Subject: Powered exoskeletons for our supply depots

Hello,

We run supply depots and a workshop that looks after their handling equipment. Much of our loading is done where no truck or hoist can get in, and our handlers' backs suffer for it. We want a full-body powered exoskeleton that takes the load off the wearer.

It should carry 15 kg in each hand, also with the arms held level in front. Crate handles start 400 mm above the floor, and the highest shelf is at 1.3 m. The wearer walks slowly with the load and passes 900 mm doorways with the arms hanging. The suit should weigh 35 kg with its battery, run at 48 V like our other equipment, and work for an hour on a charge.

Our handlers are about 1.8 m tall. Leg length should adjust over at least 60 mm, and safety shoes up to 105 mm wide must fit.

Safety matters most. The wearer must be able to stop the suit with either hand, and so must a helper standing behind. When it is stopped, or its battery is flat, the load must not drop, and the wearer must still be able to take a step to keep his balance. Fingers and clothing must be kept out of the powered joints.

The depots are dry but dusty. Between shifts the empty suit hangs from a hook. Our own fitters will service it with hand tools, and they should be able to take off a leg without stripping the rest.

We need 20 suits a year. This is premium equipment: we will pay for strength and safety, but not for looks.

Please tell us what you propose, and where it falls short.

Kind regards,
Head of Equipment

---

**What 15 kg a hand does to the joints**

1. **Arm torque sets the drives.** The load hangs at the end of the hand frame, 818 mm from the shoulder axis and 383 mm from the elbow. That gives 15 × 9.81 × 0.818 = 120 Nm and 56 Nm. With the arm's own weight I estimate 138 Nm at the shoulder and 59 Nm at the elbow. Further estimates are 100 Nm at each hip in a stoop, and 90 Nm at each knee in the deepest squat.

2. **The load goes to the floor through the suit's own legs.** Powered arms on a backpack alone would be lighter. But the wearer would then carry 30 kg of load, 9 kg of arms and 12 kg of back frame: 51 kg. So the load passes from the hand frames through arms, back frame, hips and legs to the soles.

**Which joints get a motor**

3. **Eight drives, sixteen free pivots.** Shoulder, elbow, hip and knee flexion lift the load, so they are driven. The rest follow the wearer. Another drive of the shoulder's size adds 1.4 kg in reducer and motor parts alone. Indexing plungers lock the four free pivots of each arm, so that the load doesn't pass through the wearer's hand.

4. **Shoulder and elbow: motor in line with a strain-wave reducer.**
   - Shoulder: 1.25 Nm × 160 × 0.7 = 140 Nm rated, for 138 needed. A 120:1 reducer would give only 105 Nm.
   - Elbow: a 0.58 Nm motor at 160:1, rated at 64 Nm for 59.
   - The reducers' crossed-roller bearings carry the limbs. A spigot centres each crank, and two dowels and six screws pass the torque.

5. **Hip: the motor sits 200 mm behind its reducer.** In line, even without a brake, the drive would end 300 mm from the wearer's centre plane. The hanging forearm tube starts at 278 mm. A 9 mm toothed belt lets the motor point inward, and the drive ends at 269 mm, 9 mm clear. It gives 1.25 × 120 × 0.68 = 102 Nm rated, for 100 needed.

6. **Knee: a ball screw in the thigh.** The shoulder's drive with its crank would be about 120 mm long across the knee. The screw-driven knee is 82 mm over its caps, and its motor sits high on the thigh.
   - A 0.4 Nm motor on a 2 mm lead gives 1.13 kN. Two links push a 60 mm crank.
   - At 60° of bend that is 65 Nm rated and 190 Nm peak. At 120° the lever falls to 34 mm, and the peak to 111 Nm.

**When the suit stops**

7. **Brakes on arms and knees, none on the hips.** Through the gearing the brakes hold 1.5 × 160 = 240 Nm at the shoulder, 0.6 × 160 = 96 Nm at the elbow, and 176 Nm at the deeply bent knee. Hips that stayed braked would stop the wearer from stepping. There is a stop button at each hand and one on the backpack. Their two channels remove drive torque and close the brakes without firmware.

**A frame that takes twist**

8. **Two rails, two beams.** The spine rails are 12 × 40 mm in 6061. The shoulder drives twist the shoulder beam, so it is solid at its waist of 22 × 36 mm: 138 Nm gives about 34 MPa of shear. The pelvic beam, drive mounts, cranks and leg bars are 7075.

9. **A hardened dowel stops the hip sideways.** On one leg, the hip's abduction stop bears an estimated 140 Nm. At 14 mm radius that is 10 kN on a 6 mm hardened dowel, or 177 MPa over its two shear planes. The dowel stands 35° inward of upright, where the crank's blade backs it.

**Feet, hands and leads**

10. **The suit's load bypasses the wearer's foot.** It runs through the foot bracket into the sole plate. The shoe stands on a separate tray over four load cells, which show how the wearer stands. Force sensors at the grips and the backrest read what he wants to do.

11. **One trunk for each limb.** It carries 48 V, data and the stop lines from driver to driver, behind a 15 A fuse. It has a loop at the moving joints and keyed plugs. The hand's leads run through the forearm tube and once round the wrist, which leaves room for ±30° of roll.

**Making 20 suits a year**

- Rails, beams, mounts, cranks, thigh housings and knee blocks: milled from bar and plate. Castings would need tooling for 20 to 40 pieces a year.
- Motor housings: turned, with stator bore and bearing seat in one chucking so that they run true.
- Pins of the free pivots: turned from 42CrMo4. The arm's swivel spindle is induction hardened and ground for its needle bearings.
- Back plate, backrest, foot trays, hand frames, thigh and arm lids, and flat guards: laser-cut sheet, bent where needed.
- Motor caps, belt lids, cuffs, switch boxes, and the covers of thigh, shin and backpack: sintered PA12, which needs no mould.
- Bought: reducers, motors, brakes, ball screws, guides, bearings, sensors, battery, computer, rucksack harness and ratchet bindings.

**Assembly and service**

1. Press in bushes and needle bearings. Press the reducers' dowels in before the wave generators fill the cups.
2. Build the rotary and screw drives on the bench.
3. Bolt up rails, beams and back plate. Fit the lifting eye and back sensor.
4. Fit the pelvic arms with the hip drives. Build the legs and pin them on.
5. Fit the shoulder drives, struts and arms.
6. Fit battery, boards and leads, then the cover and harness. Set the zeros.

To take off a leg, unplug its trunk at the knee driver and free it from its clips, then remove one clip, one pin and one dowel at the hip. Pliers, a hammer and a punch are enough.

**Check against the brief**

| Target | Verdict |
|---|---|
| 15 kg a hand, arms level | To be tested. By estimate the drives hold it on rated torque, with thin margins: shoulder 138 of 140 Nm, elbow 59 of 64, hip 100 of 102. Full reach on one leg is within peak torque only. The ankles have no drive, so the wearer must lean back to balance a load 670 mm in front of them. The controller halts the reach, or the lift off a shelf, once the rear load cells carry less than a fifth of his weight, before his heels lift |
| Handles at 400 mm | **Missed**: there is no hook yet, and the reach has to be worked out with the knee's earlier stop called for below. With the present one, in a full flat-footed squat with an upright back and straight arms, grips 300 mm in front of the shoulders are at about 195 mm, but still some 230 mm behind the ankles. The deepest squat needs the knee's peak torque, so it must be short. The hand frame's end has holes but no hook for a crate's handle, which must still be added. Its shape has to be worked out on your crates, for hanging and for level arms. Shoulder and hip have 2 Nm to spare, so it may carry the load at most 2 / (15 × 9.81) = 0.0136 m further out, and less for its own weight. Then to be tested |
| Shelf at 1.3 m | Reached: a level arm holds the grip at 1,510 mm, which leaves 210 mm for the hook and the crate below its handles. A deeper crate needs the arms above level, which the shoulder's 135° allows. Setting a load down there is to be tested, like the level arms above |
| Slow walking | A step of 50° at the hip and 75° at the knee in 0.7 s peaks near 112 and 168°/s, of 125 and 190 available. To be tested under load |
| 900 mm doorway | Met with the arms unsplayed and the hands in front of the thighs: about 770 mm over the elbow caps, with the leads slightly outside them. With both arms locked 20° out it is about 915 mm, too wide |
| 35 kg | **Missed**: the groups add up to about 40 kg (12.2 + 2 × 13.9), and the missing hip brakes and crate hooks will add to that. Its own legs carry it: will you accept that, or should load or reach give way? |
| 48 V | Met: 13 lithium-ion cells in series give 13 × 3.7 = 48 V |
| One hour | To be tested: 10 Ah allows 10 A on average. All drives at rated power take 44 A and empty it in 14 minutes. If your loading work averages more than 10 A, the battery must grow, and the weight with it |
| Wearer of 1.8 m | **Missed**: the knee is too low. By usual body proportions his is 0.285 × 1,800 = 513 mm above his soles, so 537 mm up on the insole, plus the shoe's sole. The suit's is at 475 to 505 mm. The shank must get longer and the thigh shorter; by how much has to be worked out, then tried on |
| Leg adjustment of 60 mm | Met: 40 mm in the thigh and 30 mm in the shank |
| Shoes of 105 mm | To be tried on: there are 118 mm between the tray's lugs and 117 mm inside the heel cup, but a heel wider than 82 mm stands on the cup's flange |
| Stop from either hand and from behind | Buttons fitted at both hands and on the backpack. Whether the hand on the grip reaches its own button is to be tested |
| Load held, wearer can step | **Missed** in a stoop and at full reach: arms and knees are braked, and the hips have no brake, so the wearer can step against the drag of their gearing; how easily is to be tested. But in a stoop or at full reach he must then hold up to 100 Nm at each hip himself, until a helper takes the load. Each hip needs a brake that a stop closes, taking the weight off that foot reopens and setting the foot down closes again, even with a flat battery. One must hold 2 × 100 = 200 Nm alone; its size and added weight have to be worked out |
| Fingers and clothing | Guards at shoulder, elbow, hip and knee. To be tested |
| Hook, dust, leg removal | Lifting eye fitted, for 140 kg against the suit's 40 kg; your hook must pass its 20 mm opening; leg comes off at one pin; dust to be tested |
| Cost | Not costed |

**Trade-offs, and what must still change**

- A stopped suit doesn't stand by itself. A helper takes the load, then hangs the suit or frees the knees by their levers before the wearer unbuckles. The hip brakes still to be added must be freed by hand too.
- Ankle roll of ±5° keeps the sole flat only to about 65 mm of side step. The ankle must roll further, so that a catching step sideways lands flat; how far, and what sideways support it costs, is to be tested. At the knee's full 120° with flat soles, ankle pitch of ±20° leaves the hips about 380 mm behind the ankles, so the wearer may tip back. The knee's stop must come sooner, at a bend that lets him lean forward into balance and still reach the handles; it has to be worked out.
- Sideways balance on one leg is the wearer's job.
- The hands work in front of the thighs. To pass beside them, the arms are locked splayed. An arm turned inward can meet the hip drive, so the controller reads the free pivots' angles from the arm's inertial sensors and halts shoulder and elbow before they bring it there. A hanging arm turns about the upright, where these sensors drift, so this halt is to be tested.

**A stoop this suit can't yet stop in**

None of the changes called for above is in the model that follows. Hip brakes, the cures against tipping, the knee's height and the crate hook hold up its release, and so does your answer on the weight.

design.py (build123d, millimetres) builds the pieces and their assembly, and ends with product, the parts list, where each made piece names the folder of its shop programs. Part 1 of 6:

FILE: design.py
"""Full-body load-handling exoskeleton: two arms and two legs on a back frame, eight electric drives, sixteen free pivots."""

import math
from collections import namedtuple
from contextlib import contextmanager

from build123d import *


# Left is the wearer's left, +x; the wearer faces -y. Limbs are given for the left side.
OUT, IN, BACK, FRONT, UP, DOWN = (1, 0, 0), (-1, 0, 0), (0, 1, 0), (0, -1, 0), (0, 0, 1), (0, 0, -1)
ORIGIN = (0, 0, 0)

# Fits and threads
SLIP, PRESS, SEAT, LEAD, BREAK = 0.04, 0.03, 0.01, 0.5, 0.3
PITCH = {3: 0.5, 4: 0.7, 5: 0.8, 6: 1, 8: 1.25}
CLEAR = {3: 3.4, 4: 4.5, 5: 5.5, 6: 6.6}
COUNTERBORE = {3: 6.5, 4: 8, 5: 10, 6: 11}
CAP_HEAD = {3: (5.5, 2.5), 4: (7, 3), 5: (8.5, 4), 6: (10, 5)}  # ISO 4762: head, key
BUTTON_HEAD = {3: (5.7, 2), 4: (7.6, 2.5), 5: (9.5, 3), 6: (10.5, 4)}  # ISO 7380: head, key
SUNK_HEAD, DRILL_POINT, BOARD_T = 2.24, 140, 1.6
Bearing = namedtuple("Bearing", "bore d width")
B6801, B698, THRUST = Bearing(12, 21, 5), Bearing(8, 19, 6), Bearing(8, 19, 7)

# Ranges from the hanging limb; forward, outward and (for arm rotation) inward count up
RANGE = {"shoulder flexion": (-15, 135), "shoulder abduction": (-20, 100), "elbow swing": (-30, 30), "arm rotation": (-30, 90),
         "elbow flexion": (0, 118), "forearm roll": (-30, 30), "hip rotation": (-20, 20), "hip flexion": (-15, 125),
         "hip abduction": (-10, 25), "knee": (0, 120), "ankle roll": (-5, 5), "ankle pitch": (-20, 20)}
POSE = {"left": {"shoulder flexion": 15, "shoulder abduction": 0, "elbow swing": 0, "arm rotation": 15, "elbow flexion": 34},
        "right": {"shoulder flexion": 15, "shoulder abduction": 20, "elbow swing": -20, "arm rotation": 30, "elbow flexion": 34}}

# Free pivots: pin, flanged bushes and tongue. Hardened dowels end the range: one through the fork in a notch of the rim, or short ones in grooves
Pivot = namedtuple("Pivot", "pin bush_d bush_l flange_d tongue gap fork stop_r dowel_l")
WIDE = Pivot(12, 14, 11, 18, 29.8, 32, 52, 12, 50)
NARROW = Pivot(10, 12, 6, 16, 15.8, 18, 32, None, 32)
SPINDLE = Pivot(16, 18, 6, 22, None, None, None, 14.5, None)
KNEE_PIVOT = Pivot(15, 17, 8, 23, None, None, None, None, None)
EYE_R, FLANGE_T, STOP_D, GROOVE_W, GROOVE_DEPTH, END_PLAY = 16, 1, 4, 4.2, 3.5, 0.2
RIM_STOP_D, RIM_STOP_R, NOTCH_W, PULL_DOWEL_L = 6, 14, 6.6, 14
STOP_HOLE, RIM_STOP_HOLE = STOP_D - SEAT, RIM_STOP_D - SEAT  # with an m6 dowel, 0.02 tight
PIN_HEAD, PIN_HEAD_T = {12: 18, 10: 22}, 2
E_CLIP = {12: (10, 20, 1.2), 10: (8, 16, 1)}  # DIN 6799 by shaft: groove, outside, thickness
END_WASHER = (6.6, 22, 2)  # DIN 440 M6

# Indexing plungers lock all four passive pivots of an arm, so that the load passes through the frame and none of it through the wearer's hand;
# latched back, they leave the pivots free for work without a load
Plunger = namedtuple("Plunger", "name thread length flats hex_h knob_d knob_l pin stroke guide")
PLUNGER, SHORT_PLUNGER = Plunger("Plunger", 8, 24, 10, 5, 16, 14, 5, 5, 12), Plunger("Short plunger", 10, 10, 12, 6, 18, 14, 6, 6, 8)
SPLAY, ABDUCTION_LOCK_R, SWING_LOCK_R, LOCK_RIM, THIN_NUT = 20, 23, 25, 6, (10, 14, 3)  # the upper arm locks in steps of SPLAY degrees
INDEX_R, INDEX_STEP, INDEX_ANGLE, INDEX_PLATE_R, SWIVEL_STOP_R, SWIVEL_STOP = 28, 15, 120, 33, 20, (5, 16)

# Rotary drives; z runs toward the output from the face that is bolted down
Drive = namedtuple("Drive", "name motor flange_d bolt_circle bolt bolt_l case_t flange_t taper pilot_d output_d output_circle output_bolt centre_d "
                            "plate_d can_d stator_d stator_bore hub_d brake_d brake_circle dowel_d spacer cap_room cap_screws")
# A size 25 strain wave unit is 107 across and 46 from face to face, with a pilot of 86 and M5 on 96; a size 20 of the hat type is 90 by 29
LARGE = Drive("Large", "Large", 107, 96, 5, 50, 37, 5.5, 0, 86, 66, 38, 5, 20, 72, 75, 69, 42, 32, 48, 41, 6, 14, 26, (OUT, IN))
HIP_MOTOR = LARGE._replace(name="Hip", flange_d=96, bolt_circle=86, bolt=4, bolt_l=12, case_t=11, flange_t=6, brake_d=0, spacer=5, cap_room=17)  # it carries a pulley
SMALL = Drive("Elbow", "Elbow", 90, 82, 4, 30, 20, 4, 7, 62, 52, 32, 4, 16, 58, 60, 54, 32, 24, 40, 31, 5, 14, 14.4, (FRONT, BACK))
REDUCER, RATIO = {"Shoulder": LARGE, "Hip": LARGE, "Elbow": SMALL}, {"Shoulder": 160, "Hip": 120, "Elbow": 160}
# Rated and peak Nm, degrees a second. Rated is motor x ratio x 0.7 (0.68 with the hip's belt), within the reducer's permissible average; peak is its repeated peak.
# 15 kg a hand asks 138 Nm of a level arm, 59 Nm of a level forearm, and 100 Nm of each hip in a stoop or at full reach.
# The knee's are at 60 degrees of bend, from 1.13 and 3.3 kN of the screw; at 120 degrees its peak is 111 Nm, where a loaded squat asks 90, and its brake holds 176.
RATING = {"Shoulder": (140, 229, 90), "Hip": (102, 217, 125), "Elbow": (64, 120, 120), "Knee": (65, 190, 190)}
MOUNT_T, OUTPUT_FACE, PILOT_L, SPIGOT_L, OUTPUT_THREAD, OUTPUT_DOWEL_L = 8, 9, 3, 2, 11.5, 16
DOWEL_FLOAT = 0.6  # the output's dowels lie in radial slots of the hub, so much longer than wide
READER_COLLAR, RING_STEP, RING_Z, RING_T = 3, 2, 5.5, 2
KEY, KEYWAY_DEPTH, KEY_DROP, CLOSE_FIT = (3, 3, 8), 1.8, 4.2, 0.02  # DIN 6885 A
PLATE_LIP, STATOR_END, STATOR_L, ROTOR_END, ROTOR_L, WALL_AT, HOUSING_L = 1.5, 22.5, 20, 19.5, 14, 23.5, 30
PLATE_BOSS, LUG_DOWEL_D, LUG_DOWEL_SPREAD, LUG_REACH, LUG_BOSS = 27, 8, (-11, 11), 12, {"Shoulder": 10, "Hip": 0}
LUG_HOLE, DOWEL_POSITION = LUG_DOWEL_D + CLOSE_FIT, 0.02  # a mount slides over its two dowels; each pair of holes is reamed in one set-up, within this zone
SHOULDER_D, SHAFT_HOLE, GENERATOR_BORE, TAIL_D, BRAKE_T, ENCODER_T, MAGNET = 14.5, 17.5, 10, 8, 10, 4, (6, 2.5)
SPACER = {"Knee": 3.5, "Arm": 3, "Power": 5, "Sole": 1}
MAGNET_GAP, CAP_WALL, PLUG_WINDOW, LATCH_FROM, LEAD_NOTCH = 2.2, 2, (40, 10), 21, 11
CAP_SCREW_Z, ELBOW_LEAD_R, ELBOW_LEAD_HOLE = -(WALL_AT + HOUSING_L) / 2, 22.6, 4.5
ROUND_BOARD_D, ROUND_BOARD_CIRCLE = 68, 58
MOUNT_R, LUG_L, LUG_W, LUG_MID, LUG_PITCH = 54, 94, 40, 76, (20, 18)
STOP_ARC, STOP_H, LEAD_ANGLE = (49, 10), 8, {"Shoulder": 90, "Hip": -90}  # radius and width
HIP_GUARD_T, HIP_GUARD_RIM, HIP_GUARD_SCREWS, GUARD_WALL, GUARD_GAP = 2, 8, (-70, 0, 70), 1.5, 1
FLUTE_D, LOBE_R = 9, (39, 53)

# The hip's motor lies behind its reducer and points inward, which keeps the arm's plane free; an HTD 560-5M-9 belt joins them one to one
COG_PITCH, COG_BELT, COGS, COG_GROOVE, COG_TIP_R = 5, (560, 9, 1.7), 32, (3.3, 2.2), 0.4
PULLEY_D, HIP_MOTOR_AT = round(COGS * COG_PITCH / math.pi - 1.14, 1), (COG_BELT[0] - COGS * COG_PITCH) / 2
PULLEY_Z, PULLEY_FLANGE, PULLEY_RECESS, TENSION_TRAVEL = (5, 14.5), (55, 0.8), (38, 7), 2
CASE_HALF, CASE_WALL, CASE_END, CASE_FLOOR, CASE_DEPTH, CASE_POST, CASE_LID_T, CASE_SKIRT = 28.5, 2.5, 7.5, 2, 16, 8, 2, 4

# Back frame
FRAME_Y, FRAME_DEPTH, SHOULDER_Z, SHOULDER_X, BEAM_H = 140, 40, 1510, 208, 36
HIP_X, HIP_Y, HIP_Z, HIP_PIVOT_X = 214, -10, 986, 110
RAIL_X, RAIL_W, RAIL_BOLT_Y, RAIL_GRIP = 70, 12, 12, 18
RAIL_FOOT, RAIL_TOP = HIP_Z + WIDE.fork / 2, SHOULDER_Z - LUG_MID - BEAM_H / 2
RAIL_SCREW_PITCH, BEAM_POCKETS, PELVIC_POCKET, WEB = 120, ((-32, 48), (32, 48)), 112, 4
BEAM_WAIST, BEAM_BLEND = (22, 78, 182), 20  # depth, from and to: solid where the shoulder drives twist the beam
BEAM_END, LIFTING_EYE = SHOULDER_X - LUG_BOSS["Shoulder"], (8, 13, 20, 36)  # DIN 580 M8: thread, its length, collar and eye, outside
PELVIC_ARM = [(0, -12), (69, -12, 35), (104, -45, 20), (104, -92), (122, -92, 4), (122, -36, 40), (76, 12, 55), (0, 12)]
PLATE_Y, PLATE_T = FRAME_Y + FRAME_DEPTH / 2, 4
BACK_PLATE = [(108, 1014, 30), (108, 1046), (122, 1054, 4), (122, 1074, 4), (108, 1082), (108, 1146), (122, 1154, 4), (122, 1174, 4), (108, 1182),
              (108, 1326), (122, 1334, 4), (122, 1354, 4), (108, 1362), (108, 1402, 30)]
PLATE_WINDOWS = [(-56, 56, 1064, 1140), (-58, 0, 1298, 1362)]  # battery and computer close them
SENSOR_Z, SENSOR_D, SENSOR_L, SENSOR_CIRCLE = 1235, 80, 46, 60
BACKREST_T, BACK_PAD = 4, (180, 270, 10, 1302)
BACKREST = [(105, 1064, 14), (105, 1150, 10), (158, 1160, 10), (158, 1192, 10), (95, 1215, 30), (90, 1400, 30), (104, 1450, 20), (104, 1500, 14)]
BACKREST_WINDOW, BACKREST_WINDOWS = (58, 72), [(x, z) for x in (-39, 39) for z in (1116, 1404)]

# Backpack
PACK_Y = PLATE_Y + PLATE_T
PACK_Z, PACK_WALL, PACK_RIM = 1204, 2, 4
PACK_ROWS = [(0, 212, 372, 30), (70, 212, 364, 34), (84, 192, 340, 40), (90, 150, 296, 40)]  # depth, width, height, corner
PACK_SCREWS = [(x, PACK_Z + dz) for x in (-114, 114) for dz in (-140, -40, 140)]
PACK_HOLE = 4.8  # ISO 273 coarse, as the printed cover's screws lie far apart
PACK_VENTS = [(0, z + 9 * k) for z in (1082, 1290) for k in range(5)]
BATTERY, BATTERY_Z, STRAP_T, STRAP_W, STRAP_FOOT = (170, 76, 90), 1102, 2, 50, 24
BATTERY_POSTS, BATTERY_POST_L, SENSOR_PORT_Z = [(x, BATTERY_Z + dz) for x in (-91.2, 91.2) for dz in (-25, 25)], 16, 1182
POWER_BOARD, POWER_HOLES, POWER_Z = (150, 84), (110, 74), 1232
TRUNK_Z, TRUNK_Y, GROMMET = {"arm": POWER_Z + 20, "leg": POWER_Z - 20}, PACK_Y + 10.3, (6.4, 10, 14)
LEAD_PORT, PORT_BUSH_L, PACK_PORTS = (10, 14, 18), 4, (*TRUNK_Z.values(), POWER_Z)  # a lead's plug passes the hole, and its bush is slit
RESISTOR, RESISTOR_AT, RESISTOR_HOLES, RESISTOR_FOOT, RESISTOR_SPAN = (50, 16, 16), (62, 1172), [(-19.85, -10.7), (19.85, 10.7)], 2.5, 71  # HS50 outline, and its length over the terminals
COMPUTER, COMPUTER_AT, COMPUTER_HOLES = (100, 80, 34), (-36, 1330), (90, 70)
CONTACTOR, CONTACTOR_AT, CONTACTOR_HOLES = (40, 44, 42), (58, 1330), 56
SWITCH_Y, SWITCH_Z, PANEL_HOLE, CHARGE_Z, CHARGE_HOLE = PACK_Y + 48, 1232, 22.3, 1180, 16.2  # IEC 60947-5-1 panel hole

# Arm
STRUT_EYE, HUB_R, HUB_T, SHOULDER_GUARD_SCREWS = (78, -140), 26, 14, [(0, -7), (0, 7)]
STRUT = [(0, 0), (0, -MOUNT_R), (33, -66, 30), (60, -104, 30), (69, -138), (87, -138), (75, -97, 40), (43, -53, 40), (HUB_T, -35, 8), (HUB_T, 0)]
STRUT_CLIPS, STRUT_RUN = [((53, WIDE.tongue / 2, -80), BACK), ((59, 7, -75), (44, 0, 32))], (32, 0, -44)
ARM_L, ARM_R, ARM_TOP, CHEEK_R, CHEEK_L, REAR_CHEEK_L, CHEEK_T, EDGE = 213, 25, 30, 30, 80, 64, 10, 1
CHEEK_SCREWS, CHEEK_PIN_L = [(x, z) for x in (-11, 11) for z in (-37, -54)], 45
ARM_PLUGS, PLUG_D, PLUG_HOLE = (-117, -167), 22, 16
ARM_POCKET, ARM_POCKET_Z, ARM_FLOOR, ARM_LID_T = (42, 98), -122, 8, 1.5
ARM_LID, ARM_LID_SCREWS = (46, 114), [(x, ARM_POCKET_Z + dz) for x in (-16, 16) for dz in (-52.5, 52.5)]
LONG_BOARD, LONG_HOLES, ARM_PORTS, ARM_PORT = (40, 94), (32, 56), (-38, 38), (24, 18)
ARM_CLIP = (17, WIDE.gap / 2 + ARM_LID_T, ARM_POCKET_Z)
ELBOW_DROP, NECK_W, NECK_R, INDEX_PLATE, BRACKET_ARM, BRACKET_Y, BRACKET_X = 82, 15, 4.5, (26, 30), (27, 51), (-26, 32.5), 23
NEEDLE, THRUST_WASHER, ROOT_R, CIRCLIP = Bearing(20, 26, 12), (20.1, 30, 1), 0.8, (19, 24.2, 1.2)  # HK2012 and DIN 471
SWING_SET_SCREW, SWIVEL_TOP, SPINDLE_BORE = (6, 10), SWING_LOCK_R + LOCK_RIM, 11
ELBOW_HUB, ELBOW_HUB_R, ELBOW_ARM_W, ELBOW_BLANK_D, ELBOW_HEAD_ROOM = (-3, BRACKET_X - OUTPUT_FACE), 22, 28, 54, 5
ELBOW_STOP_R, ELBOW_STOP_AT, ELBOW_REBATE, ELBOW_STOP_SEAT = 34, -80, 4.7, 10.7  # a dowel of the crank runs in a rebate too narrow for a finger
ELBOW_BLIND_THREAD = 7  # its drill ends short of the needle bearings' seat
ELBOW_CHEEK_X, ELBOW_CHEEK_BACK, ELBOW_CHEEK_SCREWS = -21, 14, [(-8, 38), (8, 38)]
TUBE_D, TUBE_WALL, TUBE_FROM, TUBE_TO, COLLAR_D, SOCKET_L, GLUE, CROSS_PIN = 34, 2, 53, 235, 38, 30, 0.1, (4, 32)
TUBE_PORTS = (92, 190)
WRIST_AT, WRIST_BLOCK, WRIST_BOLTS, WRIST_COVER_T = 245, (34, 58, 40), [(y, z) for y in (-14.5, 14.5) for z in (-256, -278)], 1.5
WRIST_MID, WRIST_COVER_HOLES = WRIST_AT + FLANGE_T + WRIST_BLOCK[2] / 2, (20, 26)
HAND_T, HAND_H, HAND_TIP, HAND_W, HAND_HEEL, HAND_BEND, HAND_HOLE = 6, 62, 383, 125, 284, 8, 34
HAND_X = WRIST_BLOCK[0] / 2 + HAND_T
GRIP_AT, GRIP_X, GRIP_D, GRIP_L, YOKE_W, YOKE_TOP = 330, -50, 28, 110, 26, -48
GRIP_SENSOR, GRIP_SENSOR_HOLES, YOKE_HOLES, HAND_PORT = (12, 40, 36), (28, 24), (-7, 7), 300
BOX, BOX_AT, BOX_WALL, BOX_SCREW_Y, ROCKER_Z, ROCKER = (32, 52, 58), 298, 2, 19, 12, (19, 12.7)
BOX_SEAM, BOX_VENT, BOX_VENTS, BOX_DRAINS = (4, 0.6), (9, 2.5), [(x, -4) for x in (9, 23)], [(x, 12) for x in (9, 23)]
HAND_STOP, HAND_STOP_AT, BOX_NOTCH, ATTITUDE, ATTITUDE_Z = (16, 18), (17, 4), (11, 17, 24), (15, 15, 3), -16

# Leg
KNEE_X, KNEE_Z, ABDUCTION_DROP, ANKLE_X, ANKLE_Y, ANKLE_Z, ROLL_RISE = 207, 475, 74, 185, -5, 105, 62
ABDUCTION_X = 204
ABDUCTION_STOP_AT, CRANK_BLEND = 35, 10  # the stop dowel stands so many degrees inward of upright, within the crank's blade
CRANK_EYE = ABDUCTION_X - HIP_X + OUTPUT_FACE, -ABDUCTION_DROP
THIGH_L = HIP_Z - ABDUCTION_DROP - KNEE_Z
THIGH_BAR_T, THIGH_BAR_L, THIGH_BAR_HOLES = 16, 135, (65, 85, 105, 125)
SHANK_BAR_T, SHANK_BAR_L, SHANK_BAR_HOLES = 12, 259, (206, 221, 236, 251)
THIGH_W, THIGH_FRONT, THIGH_BACK, THIGH_TOP, THIGH_WALL, BARREL_R, LID_T, POCKET_R = 48, -33, 67, 378, 6, 25, 1.5, 6.5
KNEE_GAP, KNEE_W, KNEE_SEAT, KNEE_BASE, KNEE_BACK, KNEE_BORE, KNEE_SLOT = THIGH_W + 2 * FLANGE_T + END_PLAY, 65, -26, -35, 14, KNEE_PIVOT.pin, (15, 7, 3)
KNEE_BUFFER = (46, 12, 3)  # the straight knee lands on it; the screw's peak force takes it about 1 degree further
KNEE_TAIL = [(-30, KNEE_BASE), (19, KNEE_BASE), (19, -59), (-6, -77, 7), (-6, -113), (-30, -113)]
SHIN_COVER = [(-39, KNEE_BASE - 0.3), (22, KNEE_BASE - 0.3), (22, -61, 3), (-3, -79, 6), (-4, -116, 2), (-33, -116, 2)]
SHIN_SCREWS = [(-15, -47), (4, -47)]
KNEE_CAP_D, KNEE_CAP_T, KNEE_CAP_CIRCLE, KNEE_ENCODER = 46, 7, 37, (20, 3.5)
KNEE_GUARD_R, KNEE_GUARD_T = 72, 1.5
SCREW_Y, SCREW_LEAD, CRANK_R, CRANK_START, LINK_L, LINK_T, LINK_R, TRUNNION_D, YOKE_HALF = 40, 2, 60, -66, 137, 4, 9, 8, 12
LINK_FLOOR, SUPPORT_FLOOR, GUIDE_FLOOR, LEDGE, LANE_Y = -21, -20, -19, -10, 8
GUIDE_Y, GUIDE_FROM, GUIDE_L, GUIDE_PITCH, CARRIAGE_H, CARRIAGE_HOLES, CARRIAGE_Z = -10, 75, 155, 20, 10, (15, 16), 15  # MGN9H
YOKE_Z, YOKE_FOOT, NUT_THREAD, TRUNNION_END = (-8, 18), 7.2, 18, YOKE_HALF + LINK_T + 0.3
NUT_LOCK = (0, YOKE_HALF + 1, YOKE_Z[1] - 5)
TAIL_Z, TAIL_T, TAIL_SCREWS, TAIL_BUSH = 60, 12, (-11, 1), (6, 8, 10)
SUPPORT_Z, SUPPORT_W, SUPPORT_L, SUPPORT_WEB, SLEEVE_L, MOTOR_PILOT, MOTOR_CIRCLE, MOTOR_L = 233, 40, 71, 4, 2, 30, 46, 120  # 40 mm servo flange
MOTOR_SHAFT, MOTOR_SHAFT_L, MOTOR_PLUG, COUPLING_ROOM, THRUST_RECESS, STANDOFF_D = 8, 25, (30, 21, 10), 26, 2, 4.2
KNEE_BRAKE, RELEASE_LEVER = (48, 80, 102), (8, 38, 3)  # diameter, from and to; a helper frees the knee by the lever
SUPPORT_BOLTS, COUPLING_Z, COUPLING = [(y, z) for y in (-15, 15) for z in (8, 28, 48)], 34, (6, 19, 22)
LID_ROWS, WALL_RELIEF, KNEE_POCKET = (80, 175, 270, 365), 2.5, [(-10, 24), (4, 24), (4, 51.5), (-21, 51.5)]
LID_SCREWS = [(y, z) for y in (THIGH_FRONT + THIGH_WALL / 2, THIGH_BACK - THIGH_WALL / 2) for z in LID_ROWS]
KNEE_BOARD, MOTOR_PORT, BRAKE_PORT_D, BAR_RELIEF = (28, 228), (46, 294), 8, (-27, 4, 284, 322)
PELVIC_CLIPS = [((122, -64, 0), OUT, DOWN), ((113, -64, WIDE.tongue / 2), UP, BACK)]
THIGH_CLIP_X, THIGH_CLIPS, SHANK_CLIPS = 12, (330, 80), (170, 110)
COVER_Z, COVER_X, COVER_WALL, BULGE_Z, BULGE_X, BULGE_SLOPE, COVER_SCREWS = (90, 320), 31, 2.5, 166, 42, 7, [(15, 105), (15, 228)]
COVER_WINDOW = [(-30, 118), (11, 118, 12), (11, 208, 40), (-30, 222)]
CUFF_AT, CUFF_R, CUFF_T, CUFF_Z, CUFF_SPAN, CUFF_ROUND, LINER_T = (-108, -3), 79, 3, (80, 218), (-162, 25), 78, 5
CUFF_TRIM, CUFF_END = -45, -31  # the inner end is trimmed from this side, nearly square to the shell, so that its edge is blunt
CUFF_SCREWS, THIGH_STRAP_Z, WEBBING_W, WEBBING_T = [(y, z) for y in (-21, 3) for z in (100, 192)], 114, 50, 2

# Ankle and foot
CROSS_STEP, CROSS_ROOTS, LEAF, LEAF_TOP, LEAF_SCREWS, LEAF_PRELOAD = 36, (21, 44.4), (26, 59, 0.6), 35, [(x, 29) for x in (-8, 0, 8)], 0.3
LEAF_CLAMP = (28, 8, 2)
DAMPER = (14, 22, 2)
TREAD_T, SOLE_T, SOLE_FLOOR, CELL, TRAY_T, INSOLE_T = 5, 8, 3.5, (24, 8), 4, 3
SOLE_TOP, POCKET_Z = TREAD_T + SOLE_T, TREAD_T + SOLE_FLOOR
TRAY_Z, BRACKET_FOOT = POCKET_Z + CELL[1], 10
FOOT_X, FOOT_W, TOE_Y, HEEL_Y = 101, 126, -153, 100
SOLE = [(58, -120, 16), (203, -120, 6), (203, 62, 6), (158, 62, 6.5), (158, HEEL_Y, 31), (58, HEEL_Y, 46)]
BRACKET_SCREWS = [(x, y) for x in (-8, 8) for y in (-101, -86, 36)]
BRACKET_WINDOW = [(-71, -83, 4.5), (17, -83, 5), (8, -37, 5), (-8, -37, 8)]
CELLS = [(x, y) for x in (-22, 22) for y in (-103, 50)]
CELL_CIRCLE, GASKET, GASKET_W, GASKET_T = 17, (84, -119.5, 68), (6, 4), 5
SOLE_BOARD, SOLE_BOARD_Y, SOLE_HOLES, CHANNEL_W = (56, 76), -35, [(-23, 0), (23, 0)], 6
BOARD_POCKET, HEEL_POCKET = (-86, 33), (79, 133, 72, 92)
SOLE_RELIEFS = [(138, 164, -112, -84), (138, 164, -79, -28), (170, 196, -79, -28), (138, 164, -4, 55)]
SOLE_EXIT = [(FOOT_X + 20, -20), (160, -20), (ANKLE_X, 5), (ANKLE_X, 54)]
TAB_W, TAB_H, TRAY_BEND, BINDING_Z, BINDING_W, BINDING_T = 26, 30, 4, 37, 22, 2
BINDINGS = {"Toe": (-100, 0), "Instep": (-52, 15)}  # y, forward lean
ARCH, ARCH_CENTRE = {"Toe": 60, "Instep": 82}, 44
BINDING_END, BUCKLE_LEAN, BUCKLE_KNEE, BUCKLE_AT, BUCKLE_L, BUCKLE_H, BUCKLE_WALL = 9, 25, 17, 24, 30, 11, 2
LADDER_W, LADDER_TIP, LADDER_TOOTH, LEVER_PIN, LEVER_PIN_D, LEVER_LIFT = 18, 25, (3, 0.8), (-1, 6.5), 3, 20  # a ladder draws up 15 more, and lets out over 60 before it leaves its buckle
HEEL_CUP_TOP, HEEL_WALL, HEEL_FLANGE, ANKLE_STRAP = 150, 4.5, (41, 4), (12, 134)
HEEL_SCREWS = [(48 * math.cos(math.radians(a)), HEEL_Y - FOOT_W / 2 + 48 * math.sin(math.radians(a))) for a in (35, 90, 145)]

# Sockets and pads on the boards
SOCKET, PLUG, PLUG_REACH, CLIP_RISE = (15.65, 7.4, 9.9), (12.85, 6), 7, 6  # Molex Micro-Fit 3.0, 2 x 4
MOTOR_SOCKET, MOTOR_KEY = (18.65, 4.4, 9.9), (15.85, 3)  # Molex Micro-Fit 3.0, 1 x 5
ROUND_SOCKETS, ENCODER_SOCKETS, BRAKE_PADS = [(28.5, -8.6), (28.5, 8.6)], [(10, -22), (10, 22)], (0, -30.5)
SOLE_FEED = (-11, -24)
PEG_D, PEG_BEHIND, PEG_PITCH, SLEEVE = 3, 4.6, 4.7, (2.5, 5, 10)
PHASE_PADS = [(-27, y) for y in (-9, 0, 9)]
LONG_SOCKETS, LONG_SIGNALS = [(0, 33.5), (0, -33.5)], {"hand": (0, 42.5), "encoders": (0, -42.5)}
POWER_SOCKETS = [(x, z - POWER_Z) for x in (-POWER_BOARD[0] / 2, POWER_BOARD[0] / 2) for z in TRUNK_Z.values()]
POWER_PLUGS = {"battery": (22, 0), "contactor": (-22, 0), "coil": (-40, 35), "stop": (-48, 0), "computer": (36, 35), "sensor": (0, -24), "resistor": (-37, -35.5)}
XT90_PITCH, XT90_H, HEADER_H, SIGNAL_H = 11, 21, 7, 4.2
CELL_SOCKETS, SOLE_SOCKET = [(x, y) for x in (-19, 19) for y in (-36, 36)], (26, 15)

# Harness
BACKREST_Y = PLATE_Y - SENSOR_L - BACKREST_T
WAIST_Z, WAIST_X, WAIST_FRONT, WAIST_R, PAD_T, PAD_H, PAD_END = 1106, 196, -122, (90, 110), 18, 102, 130
BELT_BUCKLE, BELT_BUCKLE_X, BUCKLE_BITE, BELT_START = (76, 58, 12), -33, 8, 20
BELT_TAIL = [(8, -24), (88, -24), (102, -38, 2), (106, -34, 2), (96, 8, 10), (70, 24, 10), (8, 24)]
CHEST_Y, CHEST_Z, CHEST_X, CHEST_BUCKLE, CHEST_BUCKLE_X, TAPE_W, TAPE_T = -108, 1484, 132, (52, 31, 9), 25, 25, 1.5
CHEST_TAIL, CHEST_TAIL_X, CHEST_TAIL_ANGLE, CHEST_SLIDER_X = 92, -46, 36, -100
TAIL_FOLD, TAIL_KEEPER_AT, KEEPER_W, BAR_TACK = 14, 56, 8, 2
STRAP_PAD_T, LOCK_X, LOCK_Z, LOCK = 12, 142, 1403, (30, 32, 7)
STRAP_Y = BACKREST_Y - STRAP_PAD_T / 2
SHOULDER_STRAP = [(66, STRAP_Y, 1450, 0, 62), (68, STRAP_Y, 1475, 0, 64), (73, STRAP_Y, 1500, 0, 66), (84, 93, 1543, 27, 66), (96, 67, 1578, 52, 66),
                  (106, 28, 1596, 80, 66), (111, -18, 1596, 100, 66), (113, -60, 1576, 127, 66), (116, -92, 1541, 149, 66),
                  (124, -107.5, 1500, 176, 64), (131, -108, 1470, 180, 58), (138, -108, 1440, 180, 46), (142, -108, 1418, 180, 34)]  # x, y, z, heading, width
PAD_SCREWS = {"Waist": [(x, WAIST_Z + dz) for x in (-90, 90) for dz in (-28, 28)], "Shoulder": [(x, z) for x in (52, 86) for z in (1466, 1488)]}
SIDE_SCREW_Z, PAD_THREAD = 1176, 9
ADJUSTER_BAR, ADJUSTER_END, SIDE_TAIL, SEWN_LOOP = (10, 13, 4.5), 2.5, 90, 30  # the bar's edges from the adjuster's end, and its depth


# ---------------------------------------------------------------- sketches and holes

def polar(r, angle):
    return r * math.cos(math.radians(angle)), r * math.sin(math.radians(angle))


def circle_of(d, count, z=0, start=0):
    """The points of a bolt circle about z."""
    return [(*polar(d / 2, start + 360 * k / count), z) for k in range(count)]


def grid(size, centre=(0, 0)):
    """The four corners of a hole pattern."""
    return [(centre[0] + i * size[0] / 2, centre[1] + k * size[1] / 2) for i in (-1, 1) for k in (-1, 1)]


def at_x(x, points):
    return [(x, p[0], p[1]) for p in points]


def at_y(y, points):
    return [(p[0], y, p[1]) for p in points]


def at_z(z, points):
    return [(p[0], p[1], z) for p in points]


def side_plane(x):
    """Sketches in (y, z); extrudes outward."""
    return Plane.YZ.offset(x)


def front_plane(y):
    """Sketches in (x, z); extrudes forward."""
    return Plane.XZ.offset(-y)


def both_halves(corners):
    return corners + [(-c[0], *c[1:]) for c in reversed(corners)]


def outline(corners):
    """A face through corners (u, v) or (u, v, radius)."""
    points, ends = [Vector(*c[:2]) for c in corners], []
    for k, corner in enumerate(corners):
        p = points[k]
        if len(corner) < 3 or not corner[2]:
            ends.append((p, None, p))
            continue
        a, b = (points[k - 1] - p).normalized(), (points[(k + 1) % len(points)] - p).normalized()
        half = math.acos(a.dot(b)) / 2
        reach = corner[2] / math.tan(half)
        ends.append((p + a * reach, p + (a + b).normalized() * corner[2] * (1 / math.sin(half) - 1), p + b * reach))
    edges = []
    for (start, middle, end), following in zip(ends, ends[1:] + ends[:1]):
        if middle is not None:
            edges.append(Edge.make_three_point_arc(start, middle, end))
        if (following[0] - end).length > 1e-6:
            edges.append(Edge.make_line(end, following[0]))
    face = Face(Wire(edges))
    return face if face.normal_at().Z > 0 else -face


def window(u0, u1, v0, v1, radius=0):
    return outline([(u0, v0, radius), (u1, v0, radius), (u1, v1, radius), (u0, v1, radius)])


def band(path, thickness):
    """The section of a bent strip about its middle line, whose corners are (u, v, radius)."""
    points, sides = [Vector(*c[:2]) for c in path], {1: [], -1: []}
    ways = [(b - a).normalized() for a, b in zip(points, points[1:])]
    for corner, p, before, after in zip(path, points, ways[:1] + ways, ways + ways[-1:]):
        mitre = Vector(0, 0, 1).cross(before + after) / (1 + before.dot(after))
        turn = math.copysign(thickness / 2, before.cross(after).Z)
        for hand, side in sides.items():
            q = p + mitre * hand * thickness / 2
            side.append((q.X, q.Y, corner[2] - hand * turn if len(corner) > 2 else 0))
    return outline(sides[1] + sides[-1][::-1])


def arc_strip(radius, width, start, end, round_ends=False):
    """A curved strip or slot between two angles."""
    arcs = [Edge.make_three_point_arc(*(polar(r, a) for a in (start, (start + end) / 2, end))) for r in (radius - width / 2, radius + width / 2)]
    for angle, way in ((start, -90), (end, 90)):
        inner, outer = polar(radius - width / 2, angle), polar(radius + width / 2, angle)
        tip = Vector(polar(radius, angle)) + Vector(polar(width / 2, angle + way))
        arcs.append(Edge.make_three_point_arc(inner, tip, outer) if round_ends else Edge.make_line(inner, outer))
    face = Face(Wire(arcs))
    return face if face.normal_at().Z > 0 else -face


def contour(profile):
    """The (radius, z) points of a turned profile, whose corners are (diameter, z) or (diameter, z, chamfer)."""
    points, out = [Vector(c[0] / 2, c[1]) for c in profile], []
    for k, (corner, p) in enumerate(zip(profile, points)):
        near = (points[k - 1], points[(k + 1) % len(points)])
        out += [p + (q - p).normalized() * corner[2] for q in near] if len(corner) > 2 and corner[2] else [p]
    return [(p.X, p.Y) for p in out]


def turned(profile):
    """The half section to revolve about z."""
    return Plane.XZ * outline(contour(profile))


def facing(point, out):
    """A place whose z points along out."""
    return Location(Plane(point, z_dir=out))


def sink(points, out, profile):
    """Cuts a hole of this profile at each point of the face that looks along out."""
    tool = Solid.revolve(turned(profile), 360, Axis.Z)
    add([facing(p, out) * tool for p in points], mode=Mode.SUBTRACT)


def drill_tip(d, depth):
    return [(d, -depth), (0, -depth - d / 2 / math.tan(math.radians(DRILL_POINT / 2)))]


def drilled(points, out, d, depth):
    sink(points, out, [(0, 0), (d, 0), (d, -depth), (0, -depth)])


def tapped(points, out, size, depth):
    """Blind threads, drilled two pitches deeper."""
    core = size - PITCH[size]
    sink(points, out, [(0, 0), (size, 0), (size, -depth), (core, -depth), *drill_tip(core, depth + 2 * PITCH[size])])


def dowel_seat(points, out, d, depth, spare=1):
    """Blind reamed holes, drilled deeper by spare."""
    drill = round(d) - 0.2
    sink(points, out, [(0, 0), (d, 0), (d, -depth), (drill, -depth), *drill_tip(drill, depth + spare)])


def counterbored(points, out, size, head_depth, depth):
    head, clear = COUNTERBORE[size], CLEAR[size]
    sink(points, out, [(0, 0), (head, 0), (head, -head_depth), (clear, -head_depth), (clear, -depth), (0, -depth)])


def countersunk(points, out, size, depth):
    head, clear = SUNK_HEAD * size, CLEAR[size]
    sink(points, out, [(0, 0), (head, 0), (clear, (clear - head) / 2), (clear, -depth), (0, -depth)])


def seat(points, out, d, depth, far_lead=False):
    """Reamed or bored seats with a lead-in."""
    far = [(d, LEAD - depth), (d + 2 * LEAD, -depth)] if far_lead else [(d, -depth)]
    sink(points, out, [(0, 0), (d + 2 * LEAD, 0), (d, -LEAD), *far, (0, -depth)])


def stop_groove(plane, pivot, sweep, depth):
    """The grooves that two opposite stop dowels sweep, counted from the plane's x."""
    spare = math.degrees((GROOVE_W - STOP_D) / 2 / pivot.stop_r)
    for turn in (0, 180):
        extrude(plane * arc_strip(pivot.stop_r, GROOVE_W, turn + sweep[0] + spare, turn + sweep[1] - spare, True), depth, dir=plane.z_dir, mode=Mode.SUBTRACT)


def eye(plane, pivot):
    """A tongue's seat for two bushes."""
    seat([plane.offset(pivot.tongue / 2).origin], plane.z_dir, pivot.bush_d, pivot.tongue, far_lead=True)


def face_grooves(plane, pivot, sweep):
    for hand in (-1, 1):
        stop_groove(plane.offset(hand * pivot.tongue / 2), pivot, sweep, -hand * GROOVE_DEPTH)


def rim_notch(plane, pivot, sweep):
    """The notch that a fork's through dowel sweeps in the tongue's rim."""
    spare = math.degrees((NOTCH_W - RIM_STOP_D) / 2 / RIM_STOP_R)
    extrude(plane * arc_strip(RIM_STOP_R, NOTCH_W, sweep[0] + spare, sweep[1] - spare, True), pivot.tongue / 2, both=True, mode=Mode.SUBTRACT)


def fork_holes(plane, pivot, bore=None, grooved=False):
    """A fork's holes for pin and stop dowels, in line through both lugs."""
    face = plane.offset(pivot.fork / 2)
    seat([face.origin], plane.z_dir, bore or pivot.pin, pivot.fork, far_lead=True)
    radii, d = ((-pivot.stop_r, pivot.stop_r), STOP_HOLE) if grooved else ((RIM_STOP_R,), RIM_STOP_HOLE)
    drilled([face.origin + plane.x_dir * r for r in radii], plane.z_dir, d, pivot.fork)


def against(joint):
    """What a fixed dowel sweeps on the link that moves."""
    return -RANGE[joint][1], -RANGE[joint][0]


def on_circle(sketch, radius, centre=(0, 0)):
    """The corners where straight edges run into a boss."""
    ends = [v for e in sketch.edges().filter_by(GeomType.LINE) for v in e.vertices()]
    return [v for v in ends if abs(math.dist((v.X, v.Y), centre) - radius) < 1e-4]


def stop_arc(arc, start, end, arm_width, stops=2):
    """The part of a ring that a crank leaves free; its flanks meet the ends flat, when it points at start or at end."""
    flank = window(0, 2 * arc[0], -arm_width / 2, arm_width / 2)
    return (arc_strip(*arc, start, end) - [Rot(Z=angle) * flank for angle in (start, end)[:stops]]).face()


def lead_slot(plane, inner, outer, depth):
    """An open way for a lead and its slit bush: the lead runs along the plane's x, and the slot opens along its z."""
    extrude(plane.offset(-SLEEVE[1] / 2) * window(inner - 1, outer + 1, -SLEEVE[1] / 2, SLEEVE[1] / 2), depth + SLEEVE[1] / 2, dir=plane.z_dir, mode=Mode.SUBTRACT)


# Each free pivot on its link: z is its axis and x points at its stop dowel
HINGE = {"shoulder abduction": Plane(ORIGIN, DOWN, FRONT), "elbow swing": Plane(ORIGIN, UP, FRONT),
         "arm rotation": Plane(ORIGIN, polar(-1, INDEX_ANGLE), DOWN), "forearm roll": Plane(ORIGIN, BACK, UP),
         "hip rotation": Plane(ORIGIN, IN, UP), "hip abduction": Plane(ORIGIN, Vector(UP).rotate(Axis.Y, -ABDUCTION_STOP_AT), FRONT),
         "ankle roll": Plane(ORIGIN, IN, FRONT), "ankle pitch": Plane(ORIGIN, UP, OUT)}
MOUNT_STOPS = {"Shoulder": (-RANGE["shoulder flexion"][0], 360 - RANGE["shoulder flexion"][1], WIDE.tongue),
               "Hip": (90 + RANGE["hip flexion"][1], 450 + RANGE["hip flexion"][0], WIDE.fork)}
GUARD_SCREWS = [polar(STOP_ARC[0], sum(MOUNT_STOPS["Hip"][:2]) / 2 + a) for a in HIP_GUARD_SCREWS]
PLUNGER_AT, SWIVEL_STOP_AT = polar(INDEX_R, INDEX_ANGLE), polar(-SWIVEL_STOP_R, INDEX_ANGLE)
CRANK_PIN = polar(CRANK_R, CRANK_START)


def hinge_at(joint, point):
    return Plane(point, HINGE[joint].x_dir, HINGE[joint].z_dir)


def slider_z(knee):
    """The height of the nut yoke's trunnions over the knee axis."""
    y, z = polar(CRANK_R, CRANK_START + knee)
    return z + math.sqrt(LINK_L ** 2 - (SCREW_Y - y) ** 2)


# ---------------------------------------------------------------- rotary drives

def housing_profile(d):
    plate, rear, neck = -PLATE_LIP, -WALL_AT - B6801.width, d.can_d - 2 * CAP_WALL
    return [(d.plate_d, 0, LEAD), (d.flange_d, 0, LEAD), (d.flange_d, -d.flange_t, 0 if d.taper else LEAD), (d.can_d, -d.flange_t - d.taper), (d.can_d, -WALL_AT, BREAK),
            (neck, -WALL_AT), (neck, -HOUSING_L, LEAD), (SHAFT_HOLE, -HOUSING_L), (SHAFT_HOLE, rear), (B6801.d + CLOSE_FIT, rear), (B6801.d + CLOSE_FIT, -WALL_AT, LEAD),
            (d.stator_d - 4, -WALL_AT), (d.stator_d - 4, -STATOR_END), (d.stator_d, -STATOR_END), (d.stator_d, plate, LEAD), (d.plate_d, plate)]


def cap_screw_at(way, radius):
    return way[0] * radius, way[1] * radius, CAP_SCREW_Z


MOTOR_BOLTS = grid(polar(HIP_MOTOR.bolt_circle, 30))


def lobes(bolts):
    """The outline of a flange with an ear for each of these screws of a large reducer."""
    return [(*polar(r, bolt + turn), corner) for bolt in bolts for r, turn, corner in ((LOBE_R[1], -5, 4), (LOBE_R[1], 5, 4), (LOBE_R[0], 30, 12))]


def drive_housing(d):
    with BuildPart() as part:
        revolve(turned(housing_profile(d)), Axis.Z)
        if d.taper:
            with BuildSketch(Plane.XY.offset(-d.flange_t)):  # flutes for the screws' heads
                with PolarLocations((d.bolt_circle + FLUTE_D) / 2, 6, 30):
                    SlotCenterToCenter(FLUTE_D, FLUTE_D)
            extrude(amount=-d.taper, mode=Mode.SUBTRACT)
        if d is LARGE:
            extrude(outline(lobes(range(30, 360, 60))), -HOUSING_L, mode=Mode.INTERSECT)
        if d is HIP_MOTOR:
            drilled(at_z(0, MOTOR_BOLTS), UP, d.bolt, d.flange_t)
        else:
            drilled(circle_of(d.bolt_circle, 6, start=30), UP, CLEAR[d.bolt], d.flange_t)
            drilled(circle_of(d.brake_circle, 3, -HOUSING_L, 90), DOWN, 3, HOUSING_L - WALL_AT)
        for way in d.cap_screws:
            tapped([cap_screw_at(way, d.can_d / 2 - CAP_WALL)], way, 3, 5)
        if d is SMALL:
            drilled([(ELBOW_LEAD_R, 0, -HOUSING_L)], DOWN, ELBOW_LEAD_HOLE, HOUSING_L - WALL_AT)  # motor lead
        else:
            drilled(circle_of(ROUND_BOARD_CIRCLE, 4, -HOUSING_L, 45), DOWN, 3, HOUSING_L - WALL_AT)
            drilled(at_z(-HOUSING_L, PHASE_PADS), DOWN, 2.8, HOUSING_L - WALL_AT)
    return part.part


def make_hip_housing():
    return drive_housing(HIP_MOTOR)


def make_large_housing():
    return drive_housing(LARGE)


def make_elbow_housing():
    return drive_housing(SMALL)


def bearing_plate_profile(d):
    """Its rim floats between housing and reducer, so that the rotor's two bearings are not strained against each other."""
    rim = PLATE_LIP - END_PLAY / 2
    return [(SHAFT_HOLE, rim), (d.plate_d - SLIP, rim, BREAK), (d.plate_d - SLIP, -rim, BREAK), (PLATE_BOSS, -rim), (PLATE_BOSS, -B6801.width, LEAD),
            (B6801.d + CLOSE_FIT, -B6801.width, LEAD), (B6801.d + CLOSE_FIT, 0), (SHAFT_HOLE, 0)]


def rotor_shaft_profile(d):
    nose, journal, hub, tail, pocket = GENERATOR_BORE - CLOSE_FIT, B6801.bore + SEAT, d.hub_d - SLIP, TAIL_D - SLIP, MAGNET[0] + GLUE
    top, front, collar, end = d.case_t + 1 - END_PLAY, ROTOR_L - ROTOR_END, -ROTOR_END - 1.5, MAGNET_GAP - HOUSING_L - d.spacer
    return [(0, top), (nose, top, LEAD), (nose, 2), (journal, 2, LEAD), (journal, -B6801.width), (SHOULDER_D, -B6801.width), (SHOULDER_D, front),
            (hub, front, LEAD), (hub, -ROTOR_END), (d.hub_d + 3, -ROTOR_END), (d.hub_d + 3, collar), (SHOULDER_D, collar), (SHOULDER_D, -WALL_AT),
            (journal, -WALL_AT), (journal, -HOUSING_L, LEAD), (tail, -HOUSING_L), (tail, end, BREAK), (pocket, end), (pocket, end + MAGNET[1]), (0, end + MAGNET[1])]


def round_piece(profile):
    with BuildPart() as part:
        revolve(turned(profile), Axis.Z)
    return part.part


def make_large_bearing_plate():
    return round_piece(bearing_plate_profile(LARGE))


def make_elbow_bearing_plate():
    return round_piece(bearing_plate_profile(SMALL))


def keyed_nose(d):
    """A shaft's keyway and end thread."""
    extrude(front_plane(GENERATOR_BORE / 2) * Pos(Y=d.case_t - KEY_DROP) * window(-KEY[0] / 2, KEY[0] / 2, -KEY[2] / 2, KEY[2] / 2, KEY[0] / 2), KEYWAY_DEPTH, dir=FRONT, mode=Mode.SUBTRACT)
    tapped([(0, 0, d.case_t + 1 - END_PLAY)], UP, 4, 8.5)


def rotor_shaft(d):
    with BuildPart() as part:
        revolve(turned(rotor_shaft_profile(d)), Axis.Z)
        keyed_nose(d)
    return part.part


def make_hip_rotor_shaft():
    return rotor_shaft(HIP_MOTOR)


def make_large_rotor_shaft():
    return rotor_shaft(LARGE)


def make_elbow_rotor_shaft():
    return rotor_shaft(SMALL)


def drive_cap(d):
    bore, floor = d.can_d - 2 * CAP_WALL + 0.2, -HOUSING_L - d.cap_room
    outside, inside = [(d.can_d, floor - CAP_WALL)], [(bore, floor, 1.5)]
    if d is SMALL:
        neck, shelf = d.brake_d + 1, -HOUSING_L - 0.3
        outside = [(d.can_d, shelf - 1), (neck + 3, shelf - 5), (neck + 3, floor - CAP_WALL)]
        inside = [(neck, floor, BREAK), (neck, shelf), (bore, shelf)]
    with BuildPart() as part:
        revolve(turned([(bore, -WALL_AT, LEAD), (d.can_d, -WALL_AT), *outside, (0, floor - CAP_WALL), (0, floor), *inside]), Axis.Z)
        fillet(part.edges().sort_by(Axis.Z)[0], 4)
        start, width, top = (LATCH_FROM, PLUG_WINDOW[0], floor + PLUG_WINDOW[1] + 0.5) if d is not SMALL else (d.brake_d / 2 - 1, LEAD_NOTCH, -WALL_AT)
        with BuildSketch(Plane.XY.offset(top)):  # bares the plugs' latches, or lets the cap slide over the elbow's leads
            add(window(start, d.can_d, -width / 2, width / 2, 2))
        extrude(amount=floor - CAP_WALL - top, mode=Mode.SUBTRACT)
        for way in d.cap_screws:
            drilled([cap_screw_at(way, d.can_d / 2)], way, CLEAR[3], 2 * CAP_WALL)
    return part.part


def make_hip_cap():
    return drive_cap(HIP_MOTOR)


def make_shoulder_cap():
    return drive_cap(LARGE)


def make_elbow_cap():
    return drive_cap(SMALL)


INPUT_END = -PULLEY_Z[1] - PULLEY_FLANGE[1]
INPUT_PULLEY = [*rotor_shaft_profile(LARGE)[:4], (B6801.bore + SEAT, LEAD - PULLEY_Z[0]), (SHOULDER_D, LEAD - PULLEY_Z[0]), (SHOULDER_D, -PULLEY_Z[0]), (PULLEY_D, -PULLEY_Z[0]),
                (PULLEY_D, -PULLEY_Z[1]), (PULLEY_FLANGE[0], -PULLEY_Z[1], BREAK), (PULLEY_FLANGE[0], INPUT_END), (0, INPUT_END)]
MOTOR_PULLEY = [(0, PULLEY_Z[1]), (PULLEY_D, PULLEY_Z[1], BREAK), (PULLEY_D, PULLEY_Z[0]), (PULLEY_FLANGE[0], PULLEY_Z[0], BREAK), (PULLEY_FLANGE[0], PULLEY_Z[0] - PULLEY_FLANGE[1]),
                (SHAFT_HOLE, PULLEY_Z[0] - PULLEY_FLANGE[1]), (SHAFT_HOLE, 2, BREAK), (0, 2)]
HUB_KEYWAY = GENERATOR_BORE / 2 + 1.4
CASE_ROOM = -CASE_HALF, HIP_MOTOR_AT + TENSION_TRAVEL + CASE_HALF
CASE_SCREWS = [(0, y) for y in (CASE_ROOM[0] - CASE_END / 2, HIP_MOTOR_AT / 2, CASE_ROOM[1] + CASE_END / 2)]


def cog_grooves(z):
    """Cuts a pulley's teeth from z upward."""
    (width, depth), tip = COG_GROOVE, PULLEY_D / 2
    groove = outline(both_halves([(width / 2, tip - depth, width / 2), (width / 2, tip - COG_TIP_R), (width / 2 + 2 * COG_TIP_R, tip + COG_TIP_R)]))
    extrude([Pos(Z=z) * Rot(Z=360 * k / COGS) * groove for k in range(COGS)], PULLEY_Z[1] - PULLEY_Z[0], dir=UP, mode=Mode.SUBTRACT)


def make_input_pulley():
    with BuildPart() as part:  # in one piece with the wave generator's shaft
        revolve(turned(INPUT_PULLEY), Axis.Z)
        cog_grooves(-PULLEY_Z[1])
        drilled([(0, 0, INPUT_END)], DOWN, *PULLEY_RECESS)
        keyed_nose(LARGE)
    return part.part

def motor_pulley_blank():
    with BuildPart() as part:
        revolve(turned(MOTOR_PULLEY), Axis.Z)
        cog_grooves(PULLEY_Z[0])
        drilled([(0, 0, PULLEY_Z[1])], UP, PULLEY_RECESS[0], PULLEY_Z[1] - HIP_MOTOR.case_t - 1)
        drilled([(0, 0, PULLEY_Z[1])], UP, GENERATOR_BORE, PULLEY_Z[1])
    return part.part


def make_motor_pulley():
    with BuildPart() as part:
        add(motor_pulley_blank())
        extrude(window(0, HUB_KEYWAY, -KEY[0] / 2, KEY[0] / 2), PULLEY_Z[1], mode=Mode.SUBTRACT)
    return part.part


def case_rim(more=0.0):
    half = CASE_HALF + CASE_WALL + more
    return window(-half, half, CASE_ROOM[0] - CASE_END - more, CASE_ROOM[1] + CASE_END + more, half)


def make_belt_case():
    """Closes the hip's reducer and carries its motor, which slides back in slots to tension the belt."""
    half, spigot, guide = CASE_HALF + CASE_WALL, PLATE_LIP - END_PLAY / 2, (LARGE.plate_d + GLUE) / 2
    ear_x, ear_y = (v + 6.5 for v in MOTOR_BOLTS[-1])
    seat_z = B6801.width + LEAD - PULLEY_Z[0]
    with BuildPart() as part:
        extrude(outline(both_halves([*lobes((-90, -30, 30))[1:-1], (half, LOBE_R[0], 10), (half, HIP_MOTOR_AT - ear_x, 10), (ear_x, HIP_MOTOR_AT - ear_y, 6), (ear_x, HIP_MOTOR_AT + ear_y, 6),
                                     (half / 2, CASE_ROOM[1] + CASE_END + 3, 20)])), -LARGE.flange_t)
        extrude(case_rim(), -CASE_DEPTH)
        extrude(Plane.XY.offset(-CASE_FLOOR) * window(-CASE_HALF, CASE_HALF, *CASE_ROOM, CASE_HALF), CASE_DEPTH, dir=DOWN, mode=Mode.SUBTRACT)
        for y, d, z in ((0, LARGE.plate_d - SLIP, spigot), (0, PLATE_BOSS, seat_z - B6801.width), (LARGE.bolt_circle / 2, COUNTERBORE[5] + 1, -LARGE.flange_t), (CASE_SCREWS[1][1], CASE_POST, -CASE_DEPTH)):
            with BuildSketch(Pos(Y=y)):
                Circle(d / 2)
            extrude(amount=z)
        chamfer(part.faces().sort_by(Axis.Z)[-1].edges(), BREAK)
        reach = guide + TENSION_TRAVEL
        extrude(window(-guide, guide, HIP_MOTOR_AT - reach, HIP_MOTOR_AT + reach, guide), -PLATE_LIP, mode=Mode.SUBTRACT)
        extrude(outline(both_halves([(CASE_HALF, HIP_MOTOR_AT - reach - 1, 12), (CASE_HALF, CASE_ROOM[1], CASE_HALF)])), -CASE_FLOOR, mode=Mode.SUBTRACT)
        seat([(0, 0, seat_z - B6801.width)], DOWN, B6801.d + CLOSE_FIT, B6801.width)
        drilled([(0, 0, spigot)], UP, SHAFT_HOLE, spigot)
        drilled(circle_of(LARGE.bolt_circle, 6, start=30), UP, CLEAR[LARGE.bolt], LARGE.flange_t)
        with BuildSketch(Pos(Y=HIP_MOTOR_AT)):
            with Locations(*MOTOR_BOLTS):
                SlotCenterToCenter(2 * TENSION_TRAVEL, CLEAR[HIP_MOTOR.bolt], rotation=90)
        extrude(amount=-LARGE.flange_t, mode=Mode.SUBTRACT)
        tapped(at_z(-CASE_DEPTH, CASE_SCREWS), DOWN, 3, 7.5)
    return part.part


def make_belt_lid():
    with BuildPart() as part:
        extrude(Plane.XY.offset(-CASE_LID_T) * case_rim(GUARD_WALL + BREAK), CASE_LID_T + CASE_SKIRT, dir=UP)
        fillet(part.faces().sort_by(Axis.Z)[0].edges(), CASE_LID_T)
        extrude(case_rim(BREAK), CASE_SKIRT, mode=Mode.SUBTRACT)
        countersunk(at_z(-CASE_LID_T, CASE_SCREWS), DOWN, 3, CASE_LID_T)
    return part.part


def drive_mount(joint):
    """A ring for the reducer, a lug for the frame, and an arc whose ends are the joint's hard stops."""
    half, boss = MOUNT_T / 2, LUG_BOSS[joint]
    with BuildPart() as part:
        with BuildSketch() as plate:
            Circle(MOUNT_R)
            if boss:
                (x, y), tip = polar(MOUNT_R, 50), LUG_W / 2 + 2
                add(outline([(x, -y), (LUG_L, -tip, 4), (LUG_L, tip, 4), (x, y)]))
            else:
                add(window(0, LUG_L, -LUG_W / 2, LUG_W / 2, 4))
                fillet(on_circle(plate, MOUNT_R), 10)
        extrude(amount=half, both=True)
        extrude(Plane.XY.offset(half) * stop_arc(STOP_ARC, *MOUNT_STOPS[joint]), STOP_H, dir=UP)
        if boss:
            extrude(Plane.XY.offset(-half) * window(2 * LUG_MID - LUG_L, LUG_L, -LUG_W / 2, LUG_W / 2, 4), boss, dir=DOWN)
        else:
            tapped(at_z(half + STOP_H, GUARD_SCREWS), UP, 3, 7)
        seat([(0, 0, -half)], DOWN, LARGE.pilot_d, MOUNT_T)
        tapped(circle_of(LARGE.bolt_circle, 6, -half), DOWN, LARGE.bolt, MOUNT_T + LEAD)
        drilled(at_z(half, grid(LUG_PITCH, (LUG_MID, 0))), UP, CLEAR[5], MOUNT_T + boss)
        drilled([(LUG_MID + x, 0, half) for x in LUG_DOWEL_SPREAD], UP, LUG_HOLE, MOUNT_T + boss)
        lead_slot(Plane(ORIGIN, polar(1, LEAD_ANGLE[joint]), DOWN), LARGE.pilot_d / 2, MOUNT_R, half)
    return part.part


def make_shoulder_mount_left():
    return drive_mount("Shoulder")


def make_shoulder_mount_right():
    return mirror(make_shoulder_mount_left(), Plane.YZ)


def make_hip_mount_left():
    return drive_mount("Hip")


def make_hip_mount_right():
    return mirror(make_hip_mount_left(), Plane.YZ)


def make_hip_guard():
    start, end, arm_width = MOUNT_STOPS["Hip"]
    with BuildPart() as part:  # between the wearer and the hip's crank
        extrude(stop_arc(STOP_ARC, (start - end) / 2, (end - start) / 2, arm_width + 2), HIP_GUARD_RIM, dir=UP)
        with BuildSketch(Plane.XY.offset(HIP_GUARD_RIM)):
            Circle(MOUNT_R)
        extrude(amount=HIP_GUARD_T)
        countersunk([(*polar(STOP_ARC[0], a), HIP_GUARD_RIM + HIP_GUARD_T) for a in HIP_GUARD_SCREWS], UP, 3, HIP_GUARD_RIM + HIP_GUARD_T)
    return part.part


def make_shoulder_guard():
    bore, top, half = 2 * (MOUNT_R + GUARD_GAP), HUB_T + GUARD_WALL, WIDE.tongue / 2 + BREAK
    with BuildPart() as part:  # turns with the strut, and shuts in the stop arc
        revolve(turned([(0, HUB_T), (bore, HUB_T, 2), (bore, 0), (bore + 2 * GUARD_WALL, 0), (bore + 2 * GUARD_WALL, top), (0, top)]), Axis.Z)
        fillet(part.edges().sort_by(Axis.Z)[-1], 4)
        extrude(window(-half, half, -bore, -HUB_R), top, mode=Mode.SUBTRACT)
        drilled(at_z(top, SHOULDER_GUARD_SCREWS), UP, CLEAR[3], GUARD_WALL)
    return part.part


def peg_holes(mouths):
    drilled([(x - math.copysign(PEG_BEHIND, x), y + k * PEG_PITCH / 2, BOARD_T) for x, y in mouths for k in (-1, 1)], UP, PEG_D, BOARD_T)


def make_round_driver():
    with BuildPart() as part:
        with BuildSketch():
            Circle(ROUND_BOARD_D / 2)
            with PolarLocations(ROUND_BOARD_CIRCLE / 2, 4, 45):
                Circle(1.6, mode=Mode.SUBTRACT)
        extrude(amount=BOARD_T)
        peg_holes(ROUND_SOCKETS)
    return part.part


def flat_plate(size, corner, thickness, holes=(), hole_d=3.2):
    with BuildPart() as part:
        with BuildSketch():
            RectangleRounded(*size, corner)
            if holes:
                with Locations(*holes):
                    Circle(hole_d / 2, mode=Mode.SUBTRACT)
        extrude(amount=thickness)
    return part.part


def make_long_driver():
    return flat_plate(LONG_BOARD, 5, BOARD_T, grid(LONG_HOLES))


def make_power_board():
    with BuildPart() as part:
        with BuildSketch():
            RectangleRounded(*POWER_BOARD, 5)
        extrude(amount=BOARD_T)
        drilled(at_z(BOARD_T, grid(POWER_HOLES)), UP, 3.2, BOARD_T)
        peg_holes(POWER_SOCKETS)
    return part.part


def make_sole_board():
    return flat_plate(SOLE_BOARD, 5, BOARD_T, SOLE_HOLES)


# ---------------------------------------------------------------- back frame and backpack

RAIL_BOLTS = grid((2 * RAIL_X, 2 * RAIL_BOLT_Y))
RAIL_MID = (RAIL_FOOT + RAIL_TOP) / 2
RAIL_SCREWS = [(k - 1.5) * RAIL_SCREW_PITCH for k in range(4)]
PLATE_SCREWS = [(x, RAIL_MID + z) for x in (-RAIL_X, RAIL_X) for z in RAIL_SCREWS]
SENSOR_SCREWS = [(x, SENSOR_Z + z) for x, z, _ in circle_of(SENSOR_CIRCLE, 4, start=45)]
STRAP_SCREWS = grid((STRAP_W - 20, BATTERY[2] + 2 * STRAP_FOOT - 14))
CONTACTOR_SCREWS = [(CONTACTOR_AT[0], CONTACTOR_AT[1] + k * CONTACTOR_HOLES / 2) for k in (-1, 1)]
RESISTOR_SCREWS = [(RESISTOR_AT[0] - x, RESISTOR_AT[1] + z) for x, z in RESISTOR_HOLES]
BATTERY_PAD_T = 2
